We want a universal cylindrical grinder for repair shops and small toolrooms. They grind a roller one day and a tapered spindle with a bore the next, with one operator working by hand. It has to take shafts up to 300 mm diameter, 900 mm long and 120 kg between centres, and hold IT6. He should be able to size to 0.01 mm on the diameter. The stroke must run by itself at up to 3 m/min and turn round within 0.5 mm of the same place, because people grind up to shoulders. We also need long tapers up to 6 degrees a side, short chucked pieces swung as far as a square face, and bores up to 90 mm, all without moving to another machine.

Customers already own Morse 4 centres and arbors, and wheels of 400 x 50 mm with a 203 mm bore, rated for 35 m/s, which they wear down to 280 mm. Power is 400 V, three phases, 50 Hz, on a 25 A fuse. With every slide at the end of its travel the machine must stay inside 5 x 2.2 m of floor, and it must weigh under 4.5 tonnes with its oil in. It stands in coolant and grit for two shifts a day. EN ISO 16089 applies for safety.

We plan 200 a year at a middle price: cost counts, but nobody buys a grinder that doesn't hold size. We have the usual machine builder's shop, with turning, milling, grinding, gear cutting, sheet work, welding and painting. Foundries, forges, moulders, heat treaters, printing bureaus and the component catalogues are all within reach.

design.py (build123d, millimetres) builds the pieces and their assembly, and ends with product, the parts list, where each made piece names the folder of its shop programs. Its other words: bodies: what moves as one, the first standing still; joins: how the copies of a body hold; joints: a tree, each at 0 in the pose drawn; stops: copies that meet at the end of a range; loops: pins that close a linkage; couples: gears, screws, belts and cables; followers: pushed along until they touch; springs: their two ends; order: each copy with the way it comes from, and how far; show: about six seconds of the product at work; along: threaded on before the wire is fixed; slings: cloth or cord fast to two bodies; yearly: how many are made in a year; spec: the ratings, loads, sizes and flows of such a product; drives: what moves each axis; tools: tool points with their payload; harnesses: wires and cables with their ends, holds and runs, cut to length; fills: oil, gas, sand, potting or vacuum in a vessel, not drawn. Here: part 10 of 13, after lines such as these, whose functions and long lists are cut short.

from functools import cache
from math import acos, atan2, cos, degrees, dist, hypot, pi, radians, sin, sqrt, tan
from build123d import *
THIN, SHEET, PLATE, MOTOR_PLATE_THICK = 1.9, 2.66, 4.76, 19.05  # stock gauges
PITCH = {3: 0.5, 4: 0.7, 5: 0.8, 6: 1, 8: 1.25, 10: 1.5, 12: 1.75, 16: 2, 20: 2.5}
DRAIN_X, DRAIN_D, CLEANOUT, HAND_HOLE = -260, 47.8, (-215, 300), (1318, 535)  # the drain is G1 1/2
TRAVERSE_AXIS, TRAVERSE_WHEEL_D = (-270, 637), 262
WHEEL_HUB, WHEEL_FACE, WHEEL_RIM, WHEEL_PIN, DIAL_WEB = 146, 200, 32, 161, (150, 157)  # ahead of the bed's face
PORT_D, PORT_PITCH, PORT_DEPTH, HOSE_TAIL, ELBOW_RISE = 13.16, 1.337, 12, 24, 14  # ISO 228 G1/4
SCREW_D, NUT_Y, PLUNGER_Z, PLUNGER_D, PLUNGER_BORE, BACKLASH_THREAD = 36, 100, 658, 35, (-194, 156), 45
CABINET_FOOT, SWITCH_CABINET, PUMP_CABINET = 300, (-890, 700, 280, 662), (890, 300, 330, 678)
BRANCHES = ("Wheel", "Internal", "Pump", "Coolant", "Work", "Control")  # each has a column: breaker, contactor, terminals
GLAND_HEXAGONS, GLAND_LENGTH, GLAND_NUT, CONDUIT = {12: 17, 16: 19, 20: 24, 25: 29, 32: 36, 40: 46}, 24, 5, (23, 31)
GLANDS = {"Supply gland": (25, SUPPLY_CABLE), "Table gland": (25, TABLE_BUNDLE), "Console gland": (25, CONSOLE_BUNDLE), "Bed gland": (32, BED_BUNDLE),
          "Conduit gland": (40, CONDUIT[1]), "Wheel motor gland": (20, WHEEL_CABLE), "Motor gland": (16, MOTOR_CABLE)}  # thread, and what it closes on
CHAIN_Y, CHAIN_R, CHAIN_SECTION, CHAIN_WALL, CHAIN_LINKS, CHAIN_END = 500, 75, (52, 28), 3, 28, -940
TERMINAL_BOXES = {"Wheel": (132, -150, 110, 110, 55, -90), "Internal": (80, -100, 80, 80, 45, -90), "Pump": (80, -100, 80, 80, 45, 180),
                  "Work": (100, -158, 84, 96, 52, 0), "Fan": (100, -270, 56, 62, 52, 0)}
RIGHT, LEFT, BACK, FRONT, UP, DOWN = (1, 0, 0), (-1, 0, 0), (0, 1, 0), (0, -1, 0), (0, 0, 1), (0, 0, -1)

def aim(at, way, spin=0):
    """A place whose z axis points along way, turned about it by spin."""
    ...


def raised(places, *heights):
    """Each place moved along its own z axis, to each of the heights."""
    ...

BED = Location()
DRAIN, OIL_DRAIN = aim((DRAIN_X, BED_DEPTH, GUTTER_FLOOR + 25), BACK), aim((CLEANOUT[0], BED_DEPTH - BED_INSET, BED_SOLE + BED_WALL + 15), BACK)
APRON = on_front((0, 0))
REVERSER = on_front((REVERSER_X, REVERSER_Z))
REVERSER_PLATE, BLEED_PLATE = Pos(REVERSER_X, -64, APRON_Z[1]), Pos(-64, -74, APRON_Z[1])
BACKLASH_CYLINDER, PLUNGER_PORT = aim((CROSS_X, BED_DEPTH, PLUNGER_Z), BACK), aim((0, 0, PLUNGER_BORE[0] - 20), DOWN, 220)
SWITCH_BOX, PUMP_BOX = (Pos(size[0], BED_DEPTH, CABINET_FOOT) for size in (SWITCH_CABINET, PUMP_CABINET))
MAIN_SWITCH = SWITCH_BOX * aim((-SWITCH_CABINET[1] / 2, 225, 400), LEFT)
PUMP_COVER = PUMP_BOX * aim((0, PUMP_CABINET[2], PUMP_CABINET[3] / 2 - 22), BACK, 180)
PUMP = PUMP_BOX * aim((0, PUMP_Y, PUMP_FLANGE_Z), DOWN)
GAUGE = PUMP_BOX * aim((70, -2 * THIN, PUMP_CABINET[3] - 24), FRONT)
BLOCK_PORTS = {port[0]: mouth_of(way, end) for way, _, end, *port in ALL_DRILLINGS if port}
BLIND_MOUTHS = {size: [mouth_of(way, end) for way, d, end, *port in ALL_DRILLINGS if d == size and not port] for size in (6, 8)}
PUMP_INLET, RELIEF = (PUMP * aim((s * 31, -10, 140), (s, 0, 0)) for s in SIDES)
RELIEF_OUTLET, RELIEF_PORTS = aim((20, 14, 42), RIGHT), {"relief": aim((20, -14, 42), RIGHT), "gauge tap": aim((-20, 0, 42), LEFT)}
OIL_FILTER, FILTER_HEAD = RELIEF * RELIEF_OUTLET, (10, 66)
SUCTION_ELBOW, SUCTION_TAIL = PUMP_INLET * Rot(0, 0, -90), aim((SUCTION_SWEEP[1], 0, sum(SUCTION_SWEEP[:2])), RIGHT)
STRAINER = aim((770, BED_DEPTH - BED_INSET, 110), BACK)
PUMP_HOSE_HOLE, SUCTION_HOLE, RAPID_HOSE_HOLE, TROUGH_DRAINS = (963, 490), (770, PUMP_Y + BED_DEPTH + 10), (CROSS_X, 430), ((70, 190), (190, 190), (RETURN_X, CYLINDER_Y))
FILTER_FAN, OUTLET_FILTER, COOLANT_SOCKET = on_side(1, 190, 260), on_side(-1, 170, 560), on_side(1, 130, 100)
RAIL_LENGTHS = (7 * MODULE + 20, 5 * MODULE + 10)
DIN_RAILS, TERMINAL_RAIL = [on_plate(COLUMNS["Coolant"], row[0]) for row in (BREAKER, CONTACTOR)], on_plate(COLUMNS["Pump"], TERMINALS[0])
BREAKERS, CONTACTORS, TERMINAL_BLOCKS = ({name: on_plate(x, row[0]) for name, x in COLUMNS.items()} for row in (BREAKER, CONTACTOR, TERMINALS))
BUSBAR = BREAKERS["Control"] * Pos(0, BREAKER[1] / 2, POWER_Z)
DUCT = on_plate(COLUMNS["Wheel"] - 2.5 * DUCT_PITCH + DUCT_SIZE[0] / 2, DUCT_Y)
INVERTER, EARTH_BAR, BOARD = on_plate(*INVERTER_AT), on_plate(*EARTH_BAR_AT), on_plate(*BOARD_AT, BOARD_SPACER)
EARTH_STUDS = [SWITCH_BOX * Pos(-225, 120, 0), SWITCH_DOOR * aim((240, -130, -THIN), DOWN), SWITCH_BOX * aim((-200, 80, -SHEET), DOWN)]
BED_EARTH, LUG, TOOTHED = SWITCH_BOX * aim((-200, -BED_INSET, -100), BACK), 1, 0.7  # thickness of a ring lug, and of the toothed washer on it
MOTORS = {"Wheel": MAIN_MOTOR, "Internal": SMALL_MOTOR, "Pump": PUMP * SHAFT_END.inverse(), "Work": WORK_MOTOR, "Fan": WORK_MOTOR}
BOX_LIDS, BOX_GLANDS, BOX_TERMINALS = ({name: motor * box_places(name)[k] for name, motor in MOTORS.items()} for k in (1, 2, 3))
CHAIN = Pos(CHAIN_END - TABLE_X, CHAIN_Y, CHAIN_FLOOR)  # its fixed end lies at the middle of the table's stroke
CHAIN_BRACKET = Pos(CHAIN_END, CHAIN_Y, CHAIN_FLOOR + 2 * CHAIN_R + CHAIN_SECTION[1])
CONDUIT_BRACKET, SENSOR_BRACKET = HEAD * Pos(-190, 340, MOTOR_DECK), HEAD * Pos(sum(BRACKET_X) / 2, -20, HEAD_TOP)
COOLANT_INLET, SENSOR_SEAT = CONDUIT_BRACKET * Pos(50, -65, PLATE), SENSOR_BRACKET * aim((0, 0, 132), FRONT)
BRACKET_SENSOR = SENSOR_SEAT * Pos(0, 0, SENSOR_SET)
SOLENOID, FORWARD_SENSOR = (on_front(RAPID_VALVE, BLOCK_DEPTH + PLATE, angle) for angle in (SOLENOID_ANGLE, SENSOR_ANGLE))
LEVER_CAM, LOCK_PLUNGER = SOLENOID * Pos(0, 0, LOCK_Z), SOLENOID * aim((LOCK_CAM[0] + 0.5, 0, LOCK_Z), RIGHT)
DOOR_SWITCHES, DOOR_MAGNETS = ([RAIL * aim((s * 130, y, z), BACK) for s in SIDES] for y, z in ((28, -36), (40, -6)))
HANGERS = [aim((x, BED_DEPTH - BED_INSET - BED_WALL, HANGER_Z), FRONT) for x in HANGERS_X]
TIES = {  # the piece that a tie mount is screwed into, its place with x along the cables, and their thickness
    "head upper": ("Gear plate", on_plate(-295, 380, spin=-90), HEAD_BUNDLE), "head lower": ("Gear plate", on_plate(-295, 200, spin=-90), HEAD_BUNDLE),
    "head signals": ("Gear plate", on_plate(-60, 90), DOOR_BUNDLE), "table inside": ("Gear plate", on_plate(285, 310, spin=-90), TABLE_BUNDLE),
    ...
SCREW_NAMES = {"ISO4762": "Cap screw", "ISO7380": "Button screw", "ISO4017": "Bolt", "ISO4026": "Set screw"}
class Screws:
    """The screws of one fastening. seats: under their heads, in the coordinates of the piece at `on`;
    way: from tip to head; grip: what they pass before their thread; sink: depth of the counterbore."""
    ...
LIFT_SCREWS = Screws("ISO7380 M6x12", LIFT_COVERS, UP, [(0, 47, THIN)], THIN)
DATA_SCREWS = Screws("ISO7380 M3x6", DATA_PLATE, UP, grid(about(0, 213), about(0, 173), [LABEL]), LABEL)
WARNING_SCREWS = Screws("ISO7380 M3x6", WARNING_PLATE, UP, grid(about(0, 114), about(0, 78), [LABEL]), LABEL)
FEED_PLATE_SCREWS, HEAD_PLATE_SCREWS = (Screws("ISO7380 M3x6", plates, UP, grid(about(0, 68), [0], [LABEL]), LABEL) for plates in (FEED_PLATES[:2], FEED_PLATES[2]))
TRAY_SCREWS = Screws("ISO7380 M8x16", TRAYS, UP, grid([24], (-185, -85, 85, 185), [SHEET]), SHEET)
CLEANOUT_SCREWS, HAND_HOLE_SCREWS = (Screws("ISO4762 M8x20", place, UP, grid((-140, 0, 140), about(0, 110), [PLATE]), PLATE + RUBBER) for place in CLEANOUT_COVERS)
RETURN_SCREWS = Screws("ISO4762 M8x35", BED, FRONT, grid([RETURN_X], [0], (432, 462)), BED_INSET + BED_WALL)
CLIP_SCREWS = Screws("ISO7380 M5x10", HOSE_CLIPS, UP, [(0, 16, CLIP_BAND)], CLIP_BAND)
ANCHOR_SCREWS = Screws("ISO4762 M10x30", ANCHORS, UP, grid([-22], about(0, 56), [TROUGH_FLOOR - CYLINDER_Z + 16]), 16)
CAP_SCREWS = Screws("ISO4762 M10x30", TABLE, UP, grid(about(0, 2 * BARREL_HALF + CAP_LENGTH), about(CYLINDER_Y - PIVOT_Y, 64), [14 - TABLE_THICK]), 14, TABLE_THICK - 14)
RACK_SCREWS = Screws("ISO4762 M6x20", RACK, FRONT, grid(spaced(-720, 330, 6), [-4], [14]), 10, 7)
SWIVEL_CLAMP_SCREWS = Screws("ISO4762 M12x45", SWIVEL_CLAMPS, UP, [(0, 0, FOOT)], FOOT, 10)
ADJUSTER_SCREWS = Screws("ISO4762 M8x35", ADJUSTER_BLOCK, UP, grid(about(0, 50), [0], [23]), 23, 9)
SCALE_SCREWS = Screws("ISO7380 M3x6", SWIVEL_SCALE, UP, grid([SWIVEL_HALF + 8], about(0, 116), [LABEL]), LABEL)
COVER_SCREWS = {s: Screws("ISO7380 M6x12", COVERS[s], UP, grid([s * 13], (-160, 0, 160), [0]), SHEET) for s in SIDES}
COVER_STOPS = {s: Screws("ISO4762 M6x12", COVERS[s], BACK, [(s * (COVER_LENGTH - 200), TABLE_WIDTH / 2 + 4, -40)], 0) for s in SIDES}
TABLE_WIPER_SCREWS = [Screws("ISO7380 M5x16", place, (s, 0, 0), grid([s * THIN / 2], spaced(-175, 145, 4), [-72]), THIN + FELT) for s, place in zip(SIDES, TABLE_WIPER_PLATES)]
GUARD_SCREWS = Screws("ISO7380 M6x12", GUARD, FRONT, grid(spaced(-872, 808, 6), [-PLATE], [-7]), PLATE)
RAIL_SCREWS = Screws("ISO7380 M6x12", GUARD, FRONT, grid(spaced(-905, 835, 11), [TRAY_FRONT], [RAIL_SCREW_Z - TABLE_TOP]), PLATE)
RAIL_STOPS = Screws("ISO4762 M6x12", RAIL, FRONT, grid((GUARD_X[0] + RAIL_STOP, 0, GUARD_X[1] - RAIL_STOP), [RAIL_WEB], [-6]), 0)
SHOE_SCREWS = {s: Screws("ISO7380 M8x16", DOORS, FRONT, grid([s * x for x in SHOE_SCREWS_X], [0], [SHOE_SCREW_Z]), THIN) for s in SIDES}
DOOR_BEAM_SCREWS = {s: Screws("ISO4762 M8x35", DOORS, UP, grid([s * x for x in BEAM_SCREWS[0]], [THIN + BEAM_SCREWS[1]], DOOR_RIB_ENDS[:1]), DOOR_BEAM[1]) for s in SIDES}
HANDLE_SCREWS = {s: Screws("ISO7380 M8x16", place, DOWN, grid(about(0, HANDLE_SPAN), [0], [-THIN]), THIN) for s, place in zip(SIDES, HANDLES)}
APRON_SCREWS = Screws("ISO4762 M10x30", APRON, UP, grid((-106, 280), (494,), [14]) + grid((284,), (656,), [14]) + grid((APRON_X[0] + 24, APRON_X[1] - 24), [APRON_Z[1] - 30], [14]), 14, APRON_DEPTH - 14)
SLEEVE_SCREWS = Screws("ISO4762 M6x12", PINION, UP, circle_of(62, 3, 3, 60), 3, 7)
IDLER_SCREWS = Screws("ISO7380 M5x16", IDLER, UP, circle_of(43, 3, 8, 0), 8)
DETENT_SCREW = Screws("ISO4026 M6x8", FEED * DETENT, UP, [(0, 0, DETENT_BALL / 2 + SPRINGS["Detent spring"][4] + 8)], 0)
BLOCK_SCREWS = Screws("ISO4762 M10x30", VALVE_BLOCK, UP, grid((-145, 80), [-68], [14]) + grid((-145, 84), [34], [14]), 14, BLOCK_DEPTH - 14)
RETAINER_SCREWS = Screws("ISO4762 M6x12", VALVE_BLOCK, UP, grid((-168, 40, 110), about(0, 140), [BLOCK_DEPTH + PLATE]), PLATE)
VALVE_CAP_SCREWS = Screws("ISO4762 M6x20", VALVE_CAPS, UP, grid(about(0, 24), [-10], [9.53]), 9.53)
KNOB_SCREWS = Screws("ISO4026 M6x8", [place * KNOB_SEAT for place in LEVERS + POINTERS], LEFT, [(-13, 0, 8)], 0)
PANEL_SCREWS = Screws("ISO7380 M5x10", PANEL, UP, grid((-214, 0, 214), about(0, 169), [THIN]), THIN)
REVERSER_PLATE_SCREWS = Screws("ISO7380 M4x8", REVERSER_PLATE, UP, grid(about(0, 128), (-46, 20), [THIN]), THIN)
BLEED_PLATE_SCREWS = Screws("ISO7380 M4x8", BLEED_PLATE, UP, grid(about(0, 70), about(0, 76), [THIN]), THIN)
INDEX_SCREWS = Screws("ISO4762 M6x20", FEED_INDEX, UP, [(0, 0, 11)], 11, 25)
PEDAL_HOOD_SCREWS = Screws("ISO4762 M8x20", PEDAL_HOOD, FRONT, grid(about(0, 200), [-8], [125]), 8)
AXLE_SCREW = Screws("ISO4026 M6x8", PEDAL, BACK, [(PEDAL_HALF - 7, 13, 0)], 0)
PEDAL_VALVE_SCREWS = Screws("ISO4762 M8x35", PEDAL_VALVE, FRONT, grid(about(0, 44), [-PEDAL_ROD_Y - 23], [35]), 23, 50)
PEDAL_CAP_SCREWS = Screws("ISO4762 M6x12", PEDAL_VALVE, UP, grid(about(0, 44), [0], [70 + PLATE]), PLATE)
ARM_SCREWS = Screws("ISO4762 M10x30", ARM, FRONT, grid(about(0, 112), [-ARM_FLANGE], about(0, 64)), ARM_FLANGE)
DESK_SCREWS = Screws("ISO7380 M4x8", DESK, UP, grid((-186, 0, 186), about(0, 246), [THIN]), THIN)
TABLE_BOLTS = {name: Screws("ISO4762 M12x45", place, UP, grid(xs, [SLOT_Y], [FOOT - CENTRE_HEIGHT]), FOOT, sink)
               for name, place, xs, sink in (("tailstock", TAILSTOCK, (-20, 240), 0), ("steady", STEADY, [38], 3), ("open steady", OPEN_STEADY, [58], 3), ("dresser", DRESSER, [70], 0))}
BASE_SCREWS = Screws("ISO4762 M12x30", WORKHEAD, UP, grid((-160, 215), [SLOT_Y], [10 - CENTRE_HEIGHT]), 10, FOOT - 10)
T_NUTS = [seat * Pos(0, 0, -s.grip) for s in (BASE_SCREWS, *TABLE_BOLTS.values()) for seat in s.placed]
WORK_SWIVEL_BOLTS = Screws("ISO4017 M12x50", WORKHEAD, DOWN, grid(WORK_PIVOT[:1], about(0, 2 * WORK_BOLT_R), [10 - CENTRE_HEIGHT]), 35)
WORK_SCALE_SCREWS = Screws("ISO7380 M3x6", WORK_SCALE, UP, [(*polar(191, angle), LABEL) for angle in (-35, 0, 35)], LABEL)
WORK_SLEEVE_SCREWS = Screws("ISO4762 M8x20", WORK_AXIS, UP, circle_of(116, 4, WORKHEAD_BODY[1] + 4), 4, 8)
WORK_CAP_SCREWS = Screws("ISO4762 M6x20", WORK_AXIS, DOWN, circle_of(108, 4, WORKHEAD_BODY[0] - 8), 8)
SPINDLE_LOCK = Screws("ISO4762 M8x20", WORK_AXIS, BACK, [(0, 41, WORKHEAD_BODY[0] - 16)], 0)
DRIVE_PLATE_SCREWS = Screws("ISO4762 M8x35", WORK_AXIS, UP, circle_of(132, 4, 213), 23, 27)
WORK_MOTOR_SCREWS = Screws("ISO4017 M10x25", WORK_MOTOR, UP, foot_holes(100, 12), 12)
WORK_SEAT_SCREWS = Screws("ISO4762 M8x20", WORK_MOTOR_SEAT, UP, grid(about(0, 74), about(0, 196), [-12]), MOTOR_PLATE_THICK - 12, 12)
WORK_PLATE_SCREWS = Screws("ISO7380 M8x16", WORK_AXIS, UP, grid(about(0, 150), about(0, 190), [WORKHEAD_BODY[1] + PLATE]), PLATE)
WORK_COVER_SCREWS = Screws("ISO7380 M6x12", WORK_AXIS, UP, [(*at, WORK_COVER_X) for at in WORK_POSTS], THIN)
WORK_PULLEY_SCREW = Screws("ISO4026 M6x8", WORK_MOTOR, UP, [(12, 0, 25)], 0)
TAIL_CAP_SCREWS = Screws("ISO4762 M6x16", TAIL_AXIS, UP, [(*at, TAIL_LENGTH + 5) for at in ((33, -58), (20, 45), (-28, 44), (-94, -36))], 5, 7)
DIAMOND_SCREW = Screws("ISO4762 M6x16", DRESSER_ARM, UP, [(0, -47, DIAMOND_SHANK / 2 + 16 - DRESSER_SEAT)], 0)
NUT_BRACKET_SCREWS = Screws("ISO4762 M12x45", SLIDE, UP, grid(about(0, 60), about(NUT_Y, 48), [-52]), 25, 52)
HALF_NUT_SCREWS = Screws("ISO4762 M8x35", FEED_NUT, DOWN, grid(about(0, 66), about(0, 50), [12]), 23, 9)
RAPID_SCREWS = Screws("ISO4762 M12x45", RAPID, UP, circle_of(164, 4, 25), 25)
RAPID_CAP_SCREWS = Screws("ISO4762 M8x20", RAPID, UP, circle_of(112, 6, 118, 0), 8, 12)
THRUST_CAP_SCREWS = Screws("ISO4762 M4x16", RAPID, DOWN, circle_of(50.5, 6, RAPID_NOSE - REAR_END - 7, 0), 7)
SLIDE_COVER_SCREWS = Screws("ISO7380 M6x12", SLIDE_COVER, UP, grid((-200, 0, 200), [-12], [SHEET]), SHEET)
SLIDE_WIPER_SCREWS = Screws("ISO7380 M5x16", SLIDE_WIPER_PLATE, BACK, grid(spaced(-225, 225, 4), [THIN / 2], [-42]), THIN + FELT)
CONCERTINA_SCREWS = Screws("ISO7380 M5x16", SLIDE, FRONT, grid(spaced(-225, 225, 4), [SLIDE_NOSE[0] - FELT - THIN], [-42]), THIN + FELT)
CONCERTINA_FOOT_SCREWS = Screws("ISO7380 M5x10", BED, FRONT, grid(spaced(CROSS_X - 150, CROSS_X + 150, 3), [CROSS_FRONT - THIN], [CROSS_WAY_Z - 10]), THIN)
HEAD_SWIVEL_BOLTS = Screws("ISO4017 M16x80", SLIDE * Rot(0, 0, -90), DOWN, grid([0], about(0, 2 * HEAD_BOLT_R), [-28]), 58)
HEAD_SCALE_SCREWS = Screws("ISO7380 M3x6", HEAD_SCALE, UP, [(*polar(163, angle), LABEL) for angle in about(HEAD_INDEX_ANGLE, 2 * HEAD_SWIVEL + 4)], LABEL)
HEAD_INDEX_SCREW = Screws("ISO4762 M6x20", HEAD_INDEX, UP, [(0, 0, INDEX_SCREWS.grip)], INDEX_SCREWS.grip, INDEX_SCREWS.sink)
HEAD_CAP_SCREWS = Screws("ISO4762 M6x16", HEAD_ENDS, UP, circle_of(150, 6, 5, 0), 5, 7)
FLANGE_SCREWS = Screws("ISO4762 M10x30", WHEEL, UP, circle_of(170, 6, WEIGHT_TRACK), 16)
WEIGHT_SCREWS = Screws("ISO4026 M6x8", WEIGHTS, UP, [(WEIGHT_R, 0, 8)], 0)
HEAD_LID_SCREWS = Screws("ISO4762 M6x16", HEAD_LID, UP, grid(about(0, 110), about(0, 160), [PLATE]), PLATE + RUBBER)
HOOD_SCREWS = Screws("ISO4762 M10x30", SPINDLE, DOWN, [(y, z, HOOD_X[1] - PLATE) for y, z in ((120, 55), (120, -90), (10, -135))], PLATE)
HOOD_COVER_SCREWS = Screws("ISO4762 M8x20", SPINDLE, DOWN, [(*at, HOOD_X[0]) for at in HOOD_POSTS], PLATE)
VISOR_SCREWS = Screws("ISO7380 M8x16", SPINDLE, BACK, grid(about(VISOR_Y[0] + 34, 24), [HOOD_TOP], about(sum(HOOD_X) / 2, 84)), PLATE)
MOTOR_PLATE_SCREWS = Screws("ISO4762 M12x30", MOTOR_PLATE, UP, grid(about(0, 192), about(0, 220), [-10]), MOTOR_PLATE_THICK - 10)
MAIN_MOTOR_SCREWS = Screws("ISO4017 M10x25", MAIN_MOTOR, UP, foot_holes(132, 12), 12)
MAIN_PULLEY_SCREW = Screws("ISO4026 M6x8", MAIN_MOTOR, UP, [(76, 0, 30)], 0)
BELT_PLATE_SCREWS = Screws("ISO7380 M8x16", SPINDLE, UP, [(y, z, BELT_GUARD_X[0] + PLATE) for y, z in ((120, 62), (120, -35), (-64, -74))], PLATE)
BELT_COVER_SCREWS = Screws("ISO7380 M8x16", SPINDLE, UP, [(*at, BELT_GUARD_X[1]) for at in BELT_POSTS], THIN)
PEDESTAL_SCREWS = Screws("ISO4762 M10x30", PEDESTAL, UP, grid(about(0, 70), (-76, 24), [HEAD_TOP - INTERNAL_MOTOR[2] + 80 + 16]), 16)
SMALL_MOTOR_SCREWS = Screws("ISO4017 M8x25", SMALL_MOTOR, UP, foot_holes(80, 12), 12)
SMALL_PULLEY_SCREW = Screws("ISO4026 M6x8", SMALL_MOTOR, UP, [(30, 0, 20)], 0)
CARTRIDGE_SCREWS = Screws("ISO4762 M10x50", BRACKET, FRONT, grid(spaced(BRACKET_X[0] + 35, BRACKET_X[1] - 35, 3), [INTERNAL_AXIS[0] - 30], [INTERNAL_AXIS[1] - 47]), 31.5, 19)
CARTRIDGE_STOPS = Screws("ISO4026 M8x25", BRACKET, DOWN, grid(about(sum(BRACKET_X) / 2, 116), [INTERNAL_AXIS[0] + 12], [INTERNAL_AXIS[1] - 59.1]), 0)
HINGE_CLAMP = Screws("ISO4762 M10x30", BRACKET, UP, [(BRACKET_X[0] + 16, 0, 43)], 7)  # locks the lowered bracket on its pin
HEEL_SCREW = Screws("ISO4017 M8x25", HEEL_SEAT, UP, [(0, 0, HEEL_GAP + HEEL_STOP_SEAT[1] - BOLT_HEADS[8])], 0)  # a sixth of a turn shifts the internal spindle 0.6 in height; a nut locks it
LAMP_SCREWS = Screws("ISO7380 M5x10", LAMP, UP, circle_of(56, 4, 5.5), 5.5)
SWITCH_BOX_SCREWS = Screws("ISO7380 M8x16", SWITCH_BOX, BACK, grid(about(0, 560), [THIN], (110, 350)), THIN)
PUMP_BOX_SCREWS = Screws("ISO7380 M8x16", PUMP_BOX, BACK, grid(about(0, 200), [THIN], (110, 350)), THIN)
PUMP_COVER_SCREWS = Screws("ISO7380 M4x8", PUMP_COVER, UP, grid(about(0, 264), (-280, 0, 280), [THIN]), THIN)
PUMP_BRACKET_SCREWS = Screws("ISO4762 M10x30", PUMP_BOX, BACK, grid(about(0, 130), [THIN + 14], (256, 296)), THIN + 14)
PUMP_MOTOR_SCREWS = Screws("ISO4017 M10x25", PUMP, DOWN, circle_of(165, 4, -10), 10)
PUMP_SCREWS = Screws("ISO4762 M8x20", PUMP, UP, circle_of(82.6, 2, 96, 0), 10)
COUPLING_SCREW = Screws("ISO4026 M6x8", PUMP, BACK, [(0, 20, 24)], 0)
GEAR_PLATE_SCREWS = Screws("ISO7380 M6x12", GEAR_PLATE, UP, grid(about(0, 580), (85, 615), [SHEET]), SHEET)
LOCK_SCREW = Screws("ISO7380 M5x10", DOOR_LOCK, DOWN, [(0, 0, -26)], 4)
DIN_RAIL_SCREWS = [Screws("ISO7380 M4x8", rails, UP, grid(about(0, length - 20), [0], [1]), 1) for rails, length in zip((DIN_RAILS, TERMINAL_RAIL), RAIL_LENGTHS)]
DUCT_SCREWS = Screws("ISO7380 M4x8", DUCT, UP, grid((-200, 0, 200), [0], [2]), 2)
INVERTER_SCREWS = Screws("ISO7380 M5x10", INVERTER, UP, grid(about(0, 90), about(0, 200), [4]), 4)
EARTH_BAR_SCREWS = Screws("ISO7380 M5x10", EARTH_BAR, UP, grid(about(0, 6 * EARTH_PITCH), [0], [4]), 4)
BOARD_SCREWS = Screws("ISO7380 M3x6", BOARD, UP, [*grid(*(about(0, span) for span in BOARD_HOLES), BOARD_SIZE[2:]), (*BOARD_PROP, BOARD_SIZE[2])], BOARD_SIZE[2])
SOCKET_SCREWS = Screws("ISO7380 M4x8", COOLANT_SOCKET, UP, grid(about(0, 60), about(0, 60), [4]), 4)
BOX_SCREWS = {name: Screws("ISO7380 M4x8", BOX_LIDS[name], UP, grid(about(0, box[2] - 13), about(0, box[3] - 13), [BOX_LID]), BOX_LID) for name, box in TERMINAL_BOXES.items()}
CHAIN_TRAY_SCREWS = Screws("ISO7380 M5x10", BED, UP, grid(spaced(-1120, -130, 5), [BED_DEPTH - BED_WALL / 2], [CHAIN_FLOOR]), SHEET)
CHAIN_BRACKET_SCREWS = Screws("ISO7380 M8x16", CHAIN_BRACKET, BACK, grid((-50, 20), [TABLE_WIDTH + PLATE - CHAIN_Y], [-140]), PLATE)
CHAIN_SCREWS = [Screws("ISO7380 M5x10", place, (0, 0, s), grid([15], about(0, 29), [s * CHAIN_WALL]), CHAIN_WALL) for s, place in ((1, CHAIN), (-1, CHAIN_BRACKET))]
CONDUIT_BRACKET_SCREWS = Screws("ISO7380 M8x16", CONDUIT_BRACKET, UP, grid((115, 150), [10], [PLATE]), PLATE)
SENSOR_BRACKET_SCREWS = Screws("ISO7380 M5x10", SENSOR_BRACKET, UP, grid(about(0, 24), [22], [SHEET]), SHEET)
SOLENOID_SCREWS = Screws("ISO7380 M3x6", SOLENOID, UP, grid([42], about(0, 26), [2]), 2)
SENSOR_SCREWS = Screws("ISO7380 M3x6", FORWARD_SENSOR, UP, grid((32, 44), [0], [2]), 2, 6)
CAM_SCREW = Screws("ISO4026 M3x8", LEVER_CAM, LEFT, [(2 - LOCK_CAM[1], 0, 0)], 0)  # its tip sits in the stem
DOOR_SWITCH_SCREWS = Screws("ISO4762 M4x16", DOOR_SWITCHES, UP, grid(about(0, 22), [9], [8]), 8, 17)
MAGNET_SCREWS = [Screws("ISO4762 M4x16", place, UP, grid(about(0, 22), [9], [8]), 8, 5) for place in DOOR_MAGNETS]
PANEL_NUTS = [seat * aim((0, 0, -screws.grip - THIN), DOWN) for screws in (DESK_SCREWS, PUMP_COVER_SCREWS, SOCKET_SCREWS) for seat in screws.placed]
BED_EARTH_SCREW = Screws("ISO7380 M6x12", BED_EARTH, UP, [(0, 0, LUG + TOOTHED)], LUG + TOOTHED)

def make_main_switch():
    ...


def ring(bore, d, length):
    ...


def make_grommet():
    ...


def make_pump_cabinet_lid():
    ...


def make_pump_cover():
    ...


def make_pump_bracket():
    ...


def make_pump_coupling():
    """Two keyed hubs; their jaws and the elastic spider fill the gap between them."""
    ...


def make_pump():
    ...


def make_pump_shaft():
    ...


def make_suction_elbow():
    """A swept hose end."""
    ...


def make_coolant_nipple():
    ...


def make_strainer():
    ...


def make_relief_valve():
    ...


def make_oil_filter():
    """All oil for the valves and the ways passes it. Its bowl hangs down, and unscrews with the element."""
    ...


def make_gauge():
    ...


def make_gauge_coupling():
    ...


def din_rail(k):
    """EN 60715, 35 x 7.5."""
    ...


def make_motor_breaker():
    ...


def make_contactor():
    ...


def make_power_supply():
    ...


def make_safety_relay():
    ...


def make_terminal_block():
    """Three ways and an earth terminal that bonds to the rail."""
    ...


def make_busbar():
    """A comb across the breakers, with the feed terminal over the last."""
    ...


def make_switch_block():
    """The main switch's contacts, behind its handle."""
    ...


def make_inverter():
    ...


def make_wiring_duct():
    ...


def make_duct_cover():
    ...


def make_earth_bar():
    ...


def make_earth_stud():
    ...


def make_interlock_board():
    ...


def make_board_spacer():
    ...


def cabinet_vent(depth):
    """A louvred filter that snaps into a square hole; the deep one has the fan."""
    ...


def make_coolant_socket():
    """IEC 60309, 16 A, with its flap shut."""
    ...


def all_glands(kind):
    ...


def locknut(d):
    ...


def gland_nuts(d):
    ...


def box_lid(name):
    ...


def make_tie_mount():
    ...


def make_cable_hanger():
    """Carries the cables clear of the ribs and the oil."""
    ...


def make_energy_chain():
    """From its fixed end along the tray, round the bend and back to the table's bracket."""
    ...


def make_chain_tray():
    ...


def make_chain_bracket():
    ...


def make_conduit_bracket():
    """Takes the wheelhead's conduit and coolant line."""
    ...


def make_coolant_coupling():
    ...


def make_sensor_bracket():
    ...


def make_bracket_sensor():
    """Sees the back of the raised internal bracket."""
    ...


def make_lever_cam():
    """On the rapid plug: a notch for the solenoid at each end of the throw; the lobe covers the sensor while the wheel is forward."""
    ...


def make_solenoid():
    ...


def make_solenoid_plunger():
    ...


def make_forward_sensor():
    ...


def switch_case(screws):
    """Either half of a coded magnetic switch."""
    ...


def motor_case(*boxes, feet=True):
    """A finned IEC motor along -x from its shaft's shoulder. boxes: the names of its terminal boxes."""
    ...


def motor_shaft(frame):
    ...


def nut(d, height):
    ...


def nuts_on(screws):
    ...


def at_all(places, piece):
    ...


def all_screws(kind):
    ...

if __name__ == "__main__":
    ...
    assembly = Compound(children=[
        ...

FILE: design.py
        Pos(*SUCTION_HOLE, CABINET_FOOT) * make_grommet(),  # Grommet
        PUMP_BOX * Pos(0, 0, PUMP_CABINET[3]) * make_pump_cabinet_lid(),  # Pump cabinet lid
        PUMP_COVER * make_pump_cover(),  # Pump cover
        PUMP_BOX * make_pump_bracket(),  # Pump bracket
        MOTORS["Pump"] * motor_case("Pump", feet=False),  # Pump motor
        PUMP * motor_shaft(80),  # Pump motor shaft
        PUMP * make_pump_coupling(),  # Pump coupling
        PUMP * make_pump(),  # Pump
        PUMP * make_pump_shaft(),  # Pump shaft
        SUCTION_ELBOW * make_suction_elbow(),  # Suction elbow
        STRAINER * make_strainer(),  # Strainer
        RELIEF * make_relief_valve(),  # Relief valve
        OIL_FILTER * make_oil_filter(),  # Oil filter
        GAUGE * make_gauge(),  # Gauge
        GAUGE * make_gauge_coupling(),  # Gauge coupling
        *at_all(DIN_RAILS, din_rail(0)),  # DIN rail
        TERMINAL_RAIL * din_rail(1),  # Terminal rail
        BREAKERS["Wheel"] * make_motor_breaker(),  # Wheel breaker
        *at_all([BREAKERS["Internal"], BREAKERS["Pump"]], make_motor_breaker()),  # Motor breaker
        *at_all([BREAKERS["Coolant"], BREAKERS["Control"]], make_motor_breaker()),  # Small breaker
        BREAKERS["Work"] * make_motor_breaker(),  # Inverter breaker
        BUSBAR * make_busbar(),  # Busbar
        *at_all(map(CONTACTORS.get, BRANCHES[:5]), make_contactor()),  # Contactor
        CONTACTORS["Control"] * make_power_supply(),  # Power supply
        CONTACTORS["Safety"] * make_safety_relay(),  # Safety relay
        *at_all(map(TERMINAL_BLOCKS.get, BRANCHES[:5]), make_terminal_block()),  # Terminal block
        MAIN_SWITCH * make_main_switch(),  # Main switch
        MAIN_SWITCH * make_switch_block(),  # Main switch block
        INVERTER * make_inverter(),  # Inverter
        DUCT * make_wiring_duct(),  # Wiring duct
        DUCT * make_duct_cover(),  # Duct cover
        EARTH_BAR * make_earth_bar(),  # Earth bar
        *at_all(EARTH_STUDS, make_earth_stud()),  # Earth stud
        *at_all(raised(EARTH_STUDS, 2 + LUG) + raised([BED_EARTH], LUG), ring(6.4, 11, TOOTHED)),  # Toothed washer
        *at_all(raised(EARTH_STUDS, 2 + LUG + TOOTHED), nut(6, 5.2)),  # Earth nut
        BOARD * make_interlock_board(),  # Interlock board
        *at_all(nuts_on(BOARD_SCREWS), make_board_spacer()),  # Board spacer
        FILTER_FAN * cabinet_vent(45),  # Filter fan
        OUTLET_FILTER * cabinet_vent(15),  # Outlet filter
        COOLANT_SOCKET * make_coolant_socket(),  # Coolant socket
        *all_glands("Supply gland"),  # Supply gland
        *all_glands("Table gland"),  # Table gland
        *all_glands("Console gland"),  # Console gland
        *all_glands("Bed gland"),  # Bed gland
        *all_glands("Conduit gland"),  # Conduit gland
        *all_glands("Wheel motor gland"),  # Wheel motor gland
        *all_glands("Motor gland"),  # Motor gland
        *gland_nuts(16),  # Gland nut M16
        *gland_nuts(25),  # Gland nut M25
        *gland_nuts(32),  # Gland nut M32
        *gland_nuts(40),  # Gland nut M40
        BOX_LIDS["Wheel"] * box_lid("Wheel"),  # Wheel motor lid
        *at_all([BOX_LIDS["Internal"], BOX_LIDS["Pump"]], box_lid("Pump")),  # Small motor lid
        BOX_LIDS["Work"] * box_lid("Work"),  # Work motor lid
        BOX_LIDS["Fan"] * box_lid("Fan"),  # Fan box lid
        *at_all([place for _, place, _ in TIES.values()], make_tie_mount()),  # Tie mount
        *at_all(HANGERS, make_cable_hanger()),  # Cable hanger
        CHAIN * make_energy_chain(),  # Energy chain
        BED * make_chain_tray(),  # Chain tray
        CHAIN_BRACKET * make_chain_bracket(),  # Chain bracket
        CONDUIT_BRACKET * make_conduit_bracket(),  # Conduit bracket
        COOLANT_INLET * make_coolant_nipple(),  # Coolant nipple
        COOLANT_INLET * aim((0, 0, -PLATE), DOWN) * make_coolant_coupling(),  # Coolant coupling
        SENSOR_BRACKET * make_sensor_bracket(),  # Sensor bracket
        BRACKET_SENSOR * make_bracket_sensor(),  # Bracket sensor
        *at_all([SENSOR_SEAT, SENSOR_SEAT * aim((0, 0, -SHEET), DOWN)], locknut(12)),  # Sensor nut
        LEVER_CAM * make_lever_cam(),  # Lever cam
        SOLENOID * make_solenoid(),  # Solenoid
        LOCK_PLUNGER * make_solenoid_plunger(),  # Solenoid plunger
        FORWARD_SENSOR * make_forward_sensor(),  # Forward sensor
        *at_all(DOOR_SWITCHES, switch_case(DOOR_SWITCH_SCREWS)),  # Door switch
        *at_all(DOOR_MAGNETS, switch_case(MAGNET_SCREWS[0])),  # Door magnet
        *all_screws("ISO4762 M4x16"),  # Cap screw M4x16
        *all_screws("ISO4762 M6x12"),  # Cap screw M6x12
        *all_screws("ISO4762 M6x16"),  # Cap screw M6x16
        *all_screws("ISO4762 M6x20"),  # Cap screw M6x20
        *all_screws("ISO4762 M8x20"),  # Cap screw M8x20
        *all_screws("ISO4762 M8x35"),  # Cap screw M8x35
        *all_screws("ISO4762 M10x30"),  # Cap screw M10x30
        *all_screws("ISO4762 M10x50"),  # Cap screw M10x50
        *all_screws("ISO4762 M12x30"),  # Cap screw M12x30
        *all_screws("ISO4762 M12x45"),  # Cap screw M12x45
        *all_screws("ISO7380 M3x6"),  # Button screw M3x6
        *all_screws("ISO7380 M4x8"),  # Button screw M4x8
        *all_screws("ISO7380 M5x10"),  # Button screw M5x10
        *all_screws("ISO7380 M5x16"),  # Button screw M5x16
        *all_screws("ISO7380 M6x12"),  # Button screw M6x12
        *all_screws("ISO7380 M8x16"),  # Button screw M8x16
        *all_screws("ISO4017 M8x25"),  # Bolt M8x25
        *all_screws("ISO4017 M10x25"),  # Bolt M10x25
        *all_screws("ISO4017 M12x50"),  # Bolt M12x50
        *all_screws("ISO4017 M16x80"),  # Bolt M16x80
        *all_screws("ISO4026 M3x8"),  # Set screw M3x8
        *all_screws("ISO4026 M6x8"),  # Set screw M6x8
        *all_screws("ISO4026 M8x25"),  # Set screw M8x25
    ])

# ---------------------------------------------------------------- Product

WHITE, BLUE, GREY = "#e4e3e8 paint", "#123c9e paint", "#c3c8cf paint"
BRIGHT, BLACK = "steel", "blackened steel"


def made(material, finish, names):
    return {name: {"folder": name.lower().replace(" ", "_"), "material": material, "finish": finish} for name in names.split(", ")}


def bought(what, finish, material, grams, **more):
    return {"bought": what, "finish": finish, "material": material, "grams": grams, **more}


def thread(is_male, d, span, pitch, at):
    return {"male": is_male, "d": d, "pitch": pitch or PITCH[d], "from": point(at, 0, 0, span[0]), "to": point(at, 0, 0, span[1])}


def male(d, *span, pitch=0, at=Location()):
    return thread(True, d, span, pitch, at)


def female(d, *span, pitch=0, at=Location()):
    return thread(False, d, span, pitch, at)


def point(place, *offset):
    return [round(v, 4) for v in (place * Pos(*offset)).position]


def axis_of(place, way=UP):
    return [round(v, 6) for v in (place * Pos(way)).position - place.position]

def copies(*items):
    """Names from "Bed, Bush-3, Centre-1..2" and from fastenings."""
    names = []
    for item in items:
        for name in item.names if isinstance(item, Screws) else item.split(", "):
            piece, _, numbers = name.rpartition("-")
            if name[0] == "@":
                names.append(name)
            elif numbers[0].isdigit() and piece:
                first, _, last = numbers.partition("..")
                names += [f"{piece}-{k}" for k in range(int(first), int(last or first) + 1)]
            else:
                names.append(f"{name}-1")
    return names


def put(what, way=None, travel=0, **more):
    return [{"put": copies(what), **({"from": list(way), "travel": travel} if way else {}), **more}]


def put_each(piece, places, travel, way=UP, first=1):
    """Copies that each come along an axis of their own place."""
    return [step for k, place in enumerate(places) for step in put(f"{piece}-{first + k}", axis_of(place, way), travel)]


def tighten(*fastenings, reach=10):
    steps = []
    for screws in fastenings:
        ways = [axis_of(place) for place in screws.placed]
        steps += [{"put": [name for name, other in zip(screws.names, ways) if other == way], "from": way, "travel": screws.length + screws.sink + reach}
                  for k, way in enumerate(ways) if way not in ways[:k]]
    return steps


def slip_in(screws, middle, across=BACK):
    """Screws under an overhang: each comes in from its own side of `middle`, and then along its axis."""
    outward = lambda place: 100 if (place.position - middle.position).dot(Vector(across)) > 0 else -100
    return [{"put": [name], "path": [[(screws.length + 1) * v for v in axis_of(place)], [outward(place) * v for v in across]]} for name, place in zip(screws.names, screws.placed)]


def group(name, *steps):
    return [{"group": name, "steps": sum(steps, [])}]


def joint(kind, name, on, moves, place, way=UP, span=None, holds=None, **more):
    if span:
        more["range"] = list(span)
    if holds:
        more["holds_by"] = holds if holds in ("hand", "load") else copies(holds)
    return {"name": name, "type": kind, "on": on, "moves": moves, "at": point(place), "axis": axis_of(place, way), **more}


def stops(name, span, first, last=None):
    return [{"joint": name, "at": at, "between": copies(pair)} for at, pair in zip(span, (first, last or first))]


def couple(follows, drive, between, ratio=None, **more):
    return {"follows": follows, "drive": drive, "between": copies(between), **({"ratio": ratio} if ratio else {}), **more}


def unit(what, finishes, material, parts):
    return {name: bought(what, finish, material, grams) for (name, grams), finish in zip(parts.items(), finishes)}


AMPS = dict(zip(BRANCHES, (11.5, 2.5, 2, 0.4, 5, 0.4)))
BREAKER_COPIES = "Wheel breaker, Motor breaker-1..2, Small breaker-1, Inverter breaker, Small breaker-2"
PIECES = {
    **made("cast iron GJL-300", WHITE, "Bed, Cross slide, Wheelhead housing, Internal bracket, Workhead base, Workhead body, Tailstock body"),
    **made("cast iron GJL-300", BRIGHT, "Lower table, Swivel table, Valve block, Pedal valve, Cylinder cap, Table piston, Pinion sleeve, Idler cylinder, Nut bracket, Work pulley, Spindle pulley, Wheel motor pulley"),
    **made("cast iron", WHITE, "Steady base, Steady cap, Open steady, Dresser stand, Dresser arm, Motor pedestal, Rapid cylinder, Rapid cylinder cap, Pump bracket, Bearing cap, Spindle end cap, Tailstock cap"),
    **made("cast iron", BLUE, "Apron, Pedal hood, Pedal"),
    **made("cast iron", "chrome", "Traverse handwheel, Feed handwheel"),
    **made("steel DC01", WHITE, "Lift cover, Console desk, Console side, Lower work cover, Upper work cover, Belt guard, Belt guard nose, Slide cover, "
           "Switch cabinet, Switch cabinet floor, Cabinet sill, Cabinet door, Pump cabinet, Pump cabinet side, Pump cabinet floor, Pump cover"),
    **made("steel DC01", GREY, "Switch cabinet lid, Pump cabinet lid"),
    **made("steel DC01", BLUE, "End tray, Left way cover, Right way cover, Left inner cover, Right inner cover, Left door, Right door, Door rib, Hood dome"),
    **made("steel DC01", BLACK, "Reverser plate"),
    **made("galvanised steel DX51D", "zinc steel", "Gear plate, Table wiper plate, Slide wiper plate, Chain tray, Sensor bracket, Motor shim"),
    **made("mild steel S235", WHITE, "Chain bracket, Conduit bracket"),
    **made("mild steel S235", BLACK, "Cable hanger, Lever cam"),
    **made("FR4", "green", "Interlock board"),
    **made("mild steel S235", WHITE, "Cleanout cover, Drain spout, Arm flange, Console arm, Console post, Console floor, Work guard plate, Work guard post, Belt guard plate, Belt guard post, "
           "Wheelhead lid, Motor plate, Gear plate post"),
    **made("mild steel S235", BLUE, "Splash tray, Door beam, Hood back, Hood rim, Hood visor, Hood post, Hood cover"),
    **made("mild steel S235", BLACK, "Return pipe, Rod anchor, Plug retainer, Valve cap, Pedal valve cap, Work motor seat"),
    **made("structural steel S355", BRIGHT, "Cylinder barrel"),
    **made("steel C45", BRIGHT, "Rack, Pivot pin, Traverse shaft, Idler piston, Idler pinion, Idler gear, Traverse gear, Rack pinion, Feed wheel shaft, Change pinion, Change gear, Layshaft, Final pinion, "
           "Fine gear, Coarse gear, Final gear, Feed shaft, Rapid piston, Thrust cap, Backlash cylinder, Pulley sleeve, Drive plate, Driver pin, Work motor pulley, "
           "Lever shaft, Quill arm, Pressure screw, Wheel hub, Wheel flange, Hinge pin, Pad screw, Lock screw, Pedal axle, Swivel clamp"),
    **made("steel C45", BLACK, "Left dog, Right dog, Reversing lever, Adjuster block, Adjuster screw, Pedal rod, Tail lever hub, Tail lever, Bracket latch, Balance weight"),
    **made("steel C45", "chrome", "Piston rod, Backlash plunger"),
    **made("free-cutting steel 11SMnPb30", BLACK, "Dog screw, Lever hub, Lever handle"),
    **made("free-cutting steel 11SMnPb30", "chrome", "Shift rod, Thumb screw, Feed index, Steady screw"),
    **made("alloy steel 42CrMo4", BRIGHT, "Work spindle, Quill, Feed screw, Start plug, Rapid plug, Throttle plug, Metering plug, Pilot spool, Reversing spool, Pedal spool"),
    **made("nitriding steel 41CrAlMo7", BRIGHT, "Wheel spindle"),
    **made("bronze CuSn12", "bronze", "Bearing pad, Thrust ring, Half nut, Adjuster nut, Adjuster post, Steady tip, Steady jaw"),
    **made("spring steel", BLACK, "Quill spring, Pedal spring, Idler spring, Detent spring, Bracket spring"),
    **made("stainless steel 304", "stainless steel", "Scupper"),
    **made("aluminium 5052-H32", "aluminium", "Data plate, Warning plate, Feed plate, Bleed plate, Swivel scale, Workhead scale, Wheelhead scale"),
    **made("aluminium 5052-H32", "#ececef paint", "Valve panel, Button plate"),
    **made("aluminium 6061-T6", "aluminium", "Door rail, Feed dial"),
    **made("aluminium A356", "aluminium", "Flat pulley"),
    **made("acetal (POM)", "white plastic", "Left door shoe, Right door shoe"),
    **made("PC", "clear", "Window"),
    **made("felt", "grey felt", "Table wiper, Slide wiper"),
    **made("rubber NBR", "black rubber", "Cleanout gasket, Lid gasket"),
    **{f"{SCREW_NAMES[kind.split()[0]]} {kind.split()[1]}": {"bought": kind} for kind in Screws.places},
    **{name: {"bought": what} for name, what in {
        "Earth nut": "ISO4032 M6", "Nut M12": "ISO4032 M12", "Nut M16": "ISO4032 M16", "Locknut M8": "ISO4035 M8", "Steady locknut": "ISO4035 M16", "Rod nut": "ISO4035 M20", "Pulley nut": "ISO4035 M30x1.5",
        "Slot pin": "ISO2338 12x24", "Rod pin": "ISO2338 4x32", "Cross pin": "ISO2338 6x36", "Stop pin": "ISO2338 4x16",
        "Screw key": "ISO2338 8x40", "Dowel pin": "ISO2338 8x28", "Clinch nut": "CLINCH M6", "Panel nut": "CLINCH M4", "Idler clip": "DIN6799 10", "Idler washer": "ISO7089 M12", "Wave washer": "DIN137 M12", "Detent ball": "BALL 4",
        "Idler seal": "ORING 16.5x2", "Plug seal": "ORING 15.5x1.5", "Spool bore seal": "ORING 21x2", "Drain seal": "ORING 7x2", "Pedal cap seal": "ORING 26x2",
        "Cylinder O-ring": "ORING 58x3", "Quill seal": "ORING 65x3", "Quill nose seal": "ORING 55x3", "Bearing cap seal": "ORING 130x3",
        "Pedal spool seal": "ORING 14x2", "Rapid piston seal": "ORING 85x3", "Rapid cap seal": "ORING 92x3"}.items()},
    "Spindle bearing": bought("angular contact spindle bearing 7210 AC-2RS P5, preloaded back to back", BRIGHT, "bearing steel 100Cr6", 460),
    **unit("deep groove ball bearing 6014-2RS", (BRIGHT, BRIGHT), "bearing steel 100Cr6", {"Pulley inner ring": 250, "Pulley outer ring": 370}),
    **unit("angular contact ball bearing 7004 AC-2RS, paired back to back", (BRIGHT, BRIGHT), "bearing steel 100Cr6", {"Screw inner ring": 25, "Screw outer ring": 45}),
    "Levelling wedge": bought("levelling wedge 150 x 90 x 45, 20 kN", BLACK, "cast iron", 4000),
    "Core plug": bought("core plug DIN 443 48", "zinc steel", "steel", 38),
    **unit("push-in oil level glass 36, flange 72", ("aluminium", "#3a2a28 plastic"), "aluminium", {"Oil glass": 65, "Oil glass lens": 8}),
    "Rod seal": bought("rod U-ring 25x33x5.7 NBR", "black rubber", "rubber NBR", 1.6),
    "Plunger seal": bought("rod U-ring 35x43x5.7 NBR", "black rubber", "rubber NBR", 2.2),
    "Thrust wave spring": bought("wave spring 80x66, 7 high free, 300 N at 5", BRIGHT, "spring steel", 12),
    "Spindle seal": bought("radial shaft seal 60x80x10 FKM", "black rubber", "rubber FKM", 35),
    "Drive plate seal": bought("radial shaft seal 58x72x8 NBR", "black rubber", "rubber NBR", 20),
    "Blotter": bought("grinding wheel blotter 266x203x0.5", "#b8a078 paint", "card", 9),
    "Drain plug": bought("screw plug DIN 908 G1/4", "zinc steel", "steel", 15),
    "Handwheel pin": bought("pull dowel with internal thread M4, ISO 8735 6x16", BRIGHT, "steel", 2.8),
    "Spindle key": bought("parallel key DIN 6885 A 8x7x28", BRIGHT, "steel", 11),
    "T-nut 14": bought("T-slot nut DIN 508 M12x14", BLACK, "steel", 35),
    "T-nut 10": bought("T-slot nut DIN 508 M8x10", BLACK, "steel", 13),
    "Oil lid": bought("soft push-in cover plug for a 50 hole, NBR", "white rubber", "rubber NBR", 45),
    "Clamp lever": bought("clamp lever M8x42", "chrome", "steel", 140),
    "Window gasket": bought("H-section glazing rubber for 2 and 6 mm, joined to a ring", "black rubber", "rubber EPDM", 480),
    "Door handle": bought("bridge handle 120 with brass inserts M8", "black plastic", "PA6-GF30", 90),
    "Lever boot": bought("rolling lever boot NBR for a 52x28 window and a 12 square lever", "black rubber", "rubber NBR", 9),
    "Bleed valve": bought("air bleed valve M16x1.5", "chrome", "steel", 130),
    "Bush": bought("sintered bronze bush 20x26x25", "bronze", "sintered bronze", 38),
    "Sleeve bush": bought("sintered bronze bush 45x55x35", "bronze", "sintered bronze", 190),
    "Gear key": bought("parallel key DIN 6885 A 4x4x10", BRIGHT, "steel", 1.2),
    "Hose clip": bought("P-clip 18, band 12", "zinc steel", "steel", 7),
    "Concertina": bought("concertina way cover 570 wide, 45 shut, 360 open, with side skirts and steel end frames", "black fabric", "fabric", 1300),
    "Reverser stud": bought("shoulder screw ISO 7379 12x30 M10", BLACK, "steel", 50),
    "Latch stud": bought("shoulder screw ISO 7379 10x10 M8", BLACK, "steel", 22),
    "Crank handle": bought("machine handle DIN 39 25 M10", "black plastic", "bakelite", 60),
    "Shift knob": bought("mushroom knob 26 M6", BLACK, "steel", 50),
    "Dial circlip": bought("circlip DIN 471 45x1.75", BLACK, "spring steel", 8),
    "Gauge coupling": bought("gauge coupling G1/4 female", "zinc steel", "steel", 45),
    "Hose nipple": bought("hose end DN12, G1/4", "zinc steel", "steel", 38),
    "Hose elbow": bought("elbow hose end DN12, G1/4", "zinc steel", "steel", 65),
    "Hose tee": bought("tee hose end DN8, G1/4", "zinc steel", "steel", 75),
    "Suction elbow": bought("swept hose end 90 degrees DN19, G1/2", "zinc steel", "steel", 110),
    "Grommet": bought("rubber grommet, bore 26, for a 36 hole in 2.5 to 3 sheet", "black rubber", "rubber NBR", 8),
    "Strainer": bought("tank-mounted suction strainer G1, 100 um, hose tail 19", "zinc steel", "steel", 450),
    "Pump coupling": bought("elastic jaw coupling size 19, 40 x 66, keyed bores 19 and 12.7", BLACK, "steel", 420),
    "Relief valve": bought("relief valve G1/2, 3 to 16 bar, 25 l/min, with gauge port", BLACK, "steel", 850),
    "Oil filter": bought("in-line pressure filter G1/4, 10 um, 20 l/min, 25 bar, with screw-on bowl", "aluminium", "aluminium", 420),
    "Sealing plug 6": bought("expander sealing plug 6", BRIGHT, "steel", 1.2),
    "Sealing plug 8": bought("expander sealing plug 8", BRIGHT, "steel", 2.2),
    "Check valve": bought("expander check valve insert 6, opens at 0.3 bar", BRIGHT, "steel", 1.3),
    "Lock tongue": bought("cam 45 for a quarter-turn lock, square 8", "zinc steel", "steel", 20),
    "Pointer knob": bought("pointer knob 36, bore 10", "black plastic", "bakelite", 30),
    "Star knob": bought("star knob 80 M12", "black plastic", "bakelite", 160),
    "Lever grip": bought("taper grip 34x62 M12", "black plastic", "bakelite", 50),
    "Steady knob": bought("star knob 36 with stud M10x70", "black plastic", "steel", 65),
    "Quill key": bought("countersunk screw with full dog point DIN 925 M10x26x6", BLACK, "steel", 22),
    "Oiler": bought("push-in oil cup 8", BLACK, "steel", 15),
    "Centre": bought("dead centre DIN 807 MT4 with draw-off thread, carbide tip", BRIGHT, "steel", 790),
    "Centre nut": bought("draw-off nut M36x1.5", BLACK, "steel", 115),
    "Diamond holder": bought("single-point diamond dresser, shank 12", BRIGHT, "steel", 55),
    "Spindle locknut": bought("locknut KM10 M50x1.5", BLACK, "steel", 140),
    "Pulley locknut": bought("locknut KM14 M70x2", BLACK, "steel", 240),
    "Screw locknut": bought("locknut KMK 4 M20x1 with locking insert", BLACK, "steel", 30),
    "Wheel nut": bought("thin hexagon nut M30x1.5, left-hand", BLACK, "steel", 130),
    "Filler cap": bought("breather filler cap M20x1.5", "#a0402a plastic", "PA6", 30),
    "Grinding wheel": bought("grinding wheel 400x50x203, vitrified alumina, 35 m/s", "#4a4552 paint", "alumina", 10500),
    "Work belt": bought("V-belt SPZ 950", "black rubber", "rubber CR", 70),
    "Wheel belt": bought("V-belt SPA 1582", "black rubber", "rubber CR", 190),
    "Gauge": bought("pressure gauge 40, 16 bar, G1/4 back", "chrome", "steel", 90),
    "Emergency stop": bought("emergency stop button 22 mm, mushroom 40, 2 NC, 24 V", "#e8352a plastic", "PA6", 70),
    "Stop button": bought("push button 22 mm red, NC, 24 V", "#d82a24 plastic", "PA6", 45),
    "Start button": bought("push button 22 mm green, NO, 24 V", "#1f7a4d plastic", "PA6", 45),
    "Selector switch": bought("selector switch 22 mm, 3 positions, 24 V", "black plastic", "PA6", 55),
    "Pilot light": bought("pilot light 22 mm white, 24 V 0.5 W", "white plastic", "PC", 30),
    "Speed dial": bought("potentiometer 22 mm 10 kOhm", "black plastic", "PA6", 40),
    "Ring nut": bought("ring nut M22x1.5", "black plastic", "PA6", 3),
    **unit("inverter keypad with display, 5 V 0.5 W", ("#c9c6cc plastic", "#1c2238 plastic"), "ABS", {"Keypad": 135, "Keypad display": 7}),
    "Main switch": bought("lockable handle for a main switch, 22 mm", "#d82a24 plastic", "PA6", 90),
    "Main switch block": bought("main switch 3-pole 400 V 32 A", "dark grey plastic", "PA6", 150),
    **{name: bought(f"DIN rail 35x7.5, {length} long", "zinc steel", "steel", round(0.35 * length)) for name, length in zip(("DIN rail", "Terminal rail"), RAIL_LENGTHS)},
    **{f"{name} breaker": bought(f"motor circuit breaker 3-pole 400 V, {amps} A", "light grey plastic", "PA6", 280)
       for name, amps in (("Wheel", "9 to 14"), ("Motor", "1.6 to 2.5"), ("Inverter", "4 to 6.3"), ("Small", "0.4 to 0.63"))},
    "Busbar": bought("three-phase comb busbar 63 A for push-in terminals, 6 x 45, with feed terminal", "light grey plastic", "PA6", 190),
    "Contactor": bought("contactor 3-pole 400 V 18 A, coil 24 V DC 3 W", "dark grey plastic", "PA6", 330),
    "Power supply": bought("rail power supply, 3 x 400 V to 24 V DC 5 A, class II", "light grey plastic", "PC", 520),
    "Safety relay": bought("two-channel emergency stop relay 24 V DC 2 W", "#e8c51c plastic", "PA6", 260),
    "Terminal block": bought("rail terminals 4 mm2, three ways and earth", "light grey plastic", "PA6", 60),
    "Inverter": bought("frequency inverter 400 V 1.5 kW", "dark grey plastic", "ABS", 1700),
    "Wiring duct": bought("slotted wiring duct 40x60, 450 long", "grey plastic", "PVC", 110),
    "Duct cover": bought("cover for wiring duct 40, 450 long", "grey plastic", "PVC", 40),
    "Board spacer": bought("hexagon spacer M3x30, male and female", "brass", "brass", 6),
    "Earth bar": bought("earth terminal bar, 4 ways 6 mm2", "brass", "brass", 95),
    "Earth stud": bought("earth weld stud M6x12 with flange", "copper", "steel", 5),
    "Toothed washer": bought("toothed lock washer DIN 6798 A 6.4", "zinc steel", "spring steel", 0.35),
    "Door seal": bought("self-adhesive EPDM sponge strip 8x25, joined to a ring", "black rubber", "foam", 70),
    "Filter fan": bought("filter fan 24 V 3 W, 25 m3/h, IP54, for a 92 cut-out", "light grey plastic", "ABS", 220),
    "Outlet filter": bought("outlet filter IP54 for a 92 cut-out", "light grey plastic", "ABS", 70),
    "Coolant socket": bought("panel socket IEC 60309 3P+E 400 V 16 A", "#d82a24 plastic", "PA6", 150),
    **{kind: bought(f"cable gland M{d}x1.5, insert for {bore}", "dark grey plastic", "PA6", d) for kind, (d, bore) in GLANDS.items()},
    "Conduit gland": bought(f"conduit gland M40x1.5 for corrugated conduit {CONDUIT[0]}", "black plastic", "PA6", 40),
    **{f"Gland nut M{d}": bought(f"gland locknut M{d}x1.5", "dark grey plastic", "PA6", d // 5) for d in (16, 25, 32, 40)},
    **{name: bought("terminal box lid {2}x{3}, IEC {0}".format(*TERMINAL_BOXES[box]), BLUE, "aluminium", grams)
       for name, box, grams in (("Wheel motor lid", "Wheel", 95), ("Small motor lid", "Pump", 50), ("Work motor lid", "Work", 65), ("Fan box lid", "Fan", 28))},
    "Tie mount": bought("cable tie mount with M6 stud", "black plastic", "PA6", 3),
    "Energy chain": bought(f"energy chain 40x22 inside, R{CHAIN_R}, {CHAIN_LINKS} links with end brackets", "black plastic", "PA6", 420),
    "Coolant nozzle": bought("jointed coolant hose 1/2 inch, M16x1.5, 160 long, with flat nozzle 50", "black plastic", "acetal (POM)", 45),
    "Coolant nipple": bought("hose tail G1/2 x 19", "brass", "brass", 70),
    "Coolant coupling": bought("quick coupling plug G1/2 female", "brass", "brass", 100),
    "Bracket sensor": bought("inductive sensor M12x1, PNP, non-flush, 8 mm, 24 V 0.2 W, with lead", "chrome", "brass", 30),
    "Sensor nut": bought("thin nut M12x1", "chrome", "brass", 5),
    "Forward sensor": bought("flat inductive sensor 29x16x8, PNP, 2 mm, 24 V 0.2 W, with lead", "black plastic", "PA6", 12),
    "Door switch": bought("coded magnetic door interlock switch 24 V, IP67, with lead", "#e8c51c plastic", "PA6", 35),
    "Door magnet": bought("coded magnet for a door interlock", "#e8c51c plastic", "PA6", 25),
    **unit("push solenoid with return spring, 24 V 5 W, stroke 5", ("zinc steel", BRIGHT), "steel", {"Solenoid": 50, "Solenoid plunger": 11}),
    **unit("inverter motor IEC 100L B3, 6-pole, 400 V 1.5 kW, with forced fan", (BLUE, BRIGHT), "steel", {"Work motor": 33800, "Work motor shaft": 1200}),
    **unit("motor IEC 132S B3, 4-pole, 400 V 5.5 kW", (BLUE, BRIGHT), "steel", {"Wheel motor": 63400, "Wheel motor shaft": 2600}),
    **unit("motor IEC 80 B3, 2-pole, 400 V 1.1 kW", (BLUE, BRIGHT), "steel", {"Internal motor": 16600, "Internal motor shaft": 400}),
    **unit("motor IEC 80 B5, 4-pole, 400 V 0.75 kW", (BLUE, BRIGHT), "steel", {"Pump motor": 17100, "Pump motor shaft": 400}),
    **unit("gear pump SAE AA, 16 l/min, 25 bar", (BLACK, BRIGHT), "steel", {"Pump": 3000, "Pump shaft": 90}),
    **unit("internal grinding spindle 70 x 230, 10000 r/min, with pulley", (BRIGHT, BRIGHT), "steel", {"Cartridge": 4500, "Cartridge shaft": 2000}),
    **unit("angle ball valve G1/2 with hose tail 19", ("chrome", "chrome"), "brass", {"Coolant cock": 650, "Cock handle": 110}),
    **unit("machine lamp on a friction arm, 24 V 20 W", ("#f0e9e6 paint",) * 2, "aluminium", {"Lamp foot": 700, "Lamp head": 900}),
    **unit("weld-on hinge 14 x 80", (WHITE, WHITE), "mild steel S235", {"Hinge foot": 60, "Hinge top": 40}),
    **unit("quarter-turn lock M22x1.5", ("chrome", "chrome"), "zinc", {"Lock housing": 45, "Lock barrel": 40}),
}
for name in ("Traverse handwheel", "Feed handwheel"):
    PIECES[name]["inside"] = "#15152a paint"

THREADS = {
    "Bed": [female(DRAIN_D, 0, -18, pitch=2.309, at=DRAIN), female(BACKLASH_THREAD, 0, -26, pitch=2, at=BACKLASH_CYLINDER), female(10, 0, -19, at=REVERSER)],
    "Apron": [female(16, 0, -10, pitch=1.5, at=APRON.inverse() * BLEED_PLATE)], "Traverse handwheel": [female(10, WHEEL_FACE, WHEEL_FACE - 17, at=Pos(TRAVERSE_WHEEL_D / 2 - 18, 0, 0))],
    **{name: [male(PORT_D, 0, -10, pitch=PORT_PITCH)] for name in ("Hose nipple", "Hose elbow", "Hose tee", "Drain plug")},
    "Strainer": [male(33.25, 0, -16, pitch=2.309)], "Suction elbow": [male(20.96, 0, -12, pitch=1.814)],
    "Pump": [female(20.96, 0, -14, pitch=1.814, at=PUMP.inverse() * place) for place in (PUMP_INLET, RELIEF)],
    "Relief valve": [male(20.96, 0, -12, pitch=1.814), *(female(PORT_D, 0, -PORT_DEPTH, pitch=PORT_PITCH, at=place) for place in (RELIEF_OUTLET, *RELIEF_PORTS.values()))],
    "Oil filter": [male(PORT_D, 0, -10, pitch=PORT_PITCH), female(PORT_D, FILTER_HEAD[1], FILTER_HEAD[1] - PORT_DEPTH, pitch=PORT_PITCH)],
    "Drain spout": [male(DRAIN_D, -5, -17, pitch=2.309)], "Backlash cylinder": [male(BACKLASH_THREAD, -4, -26, pitch=2)],
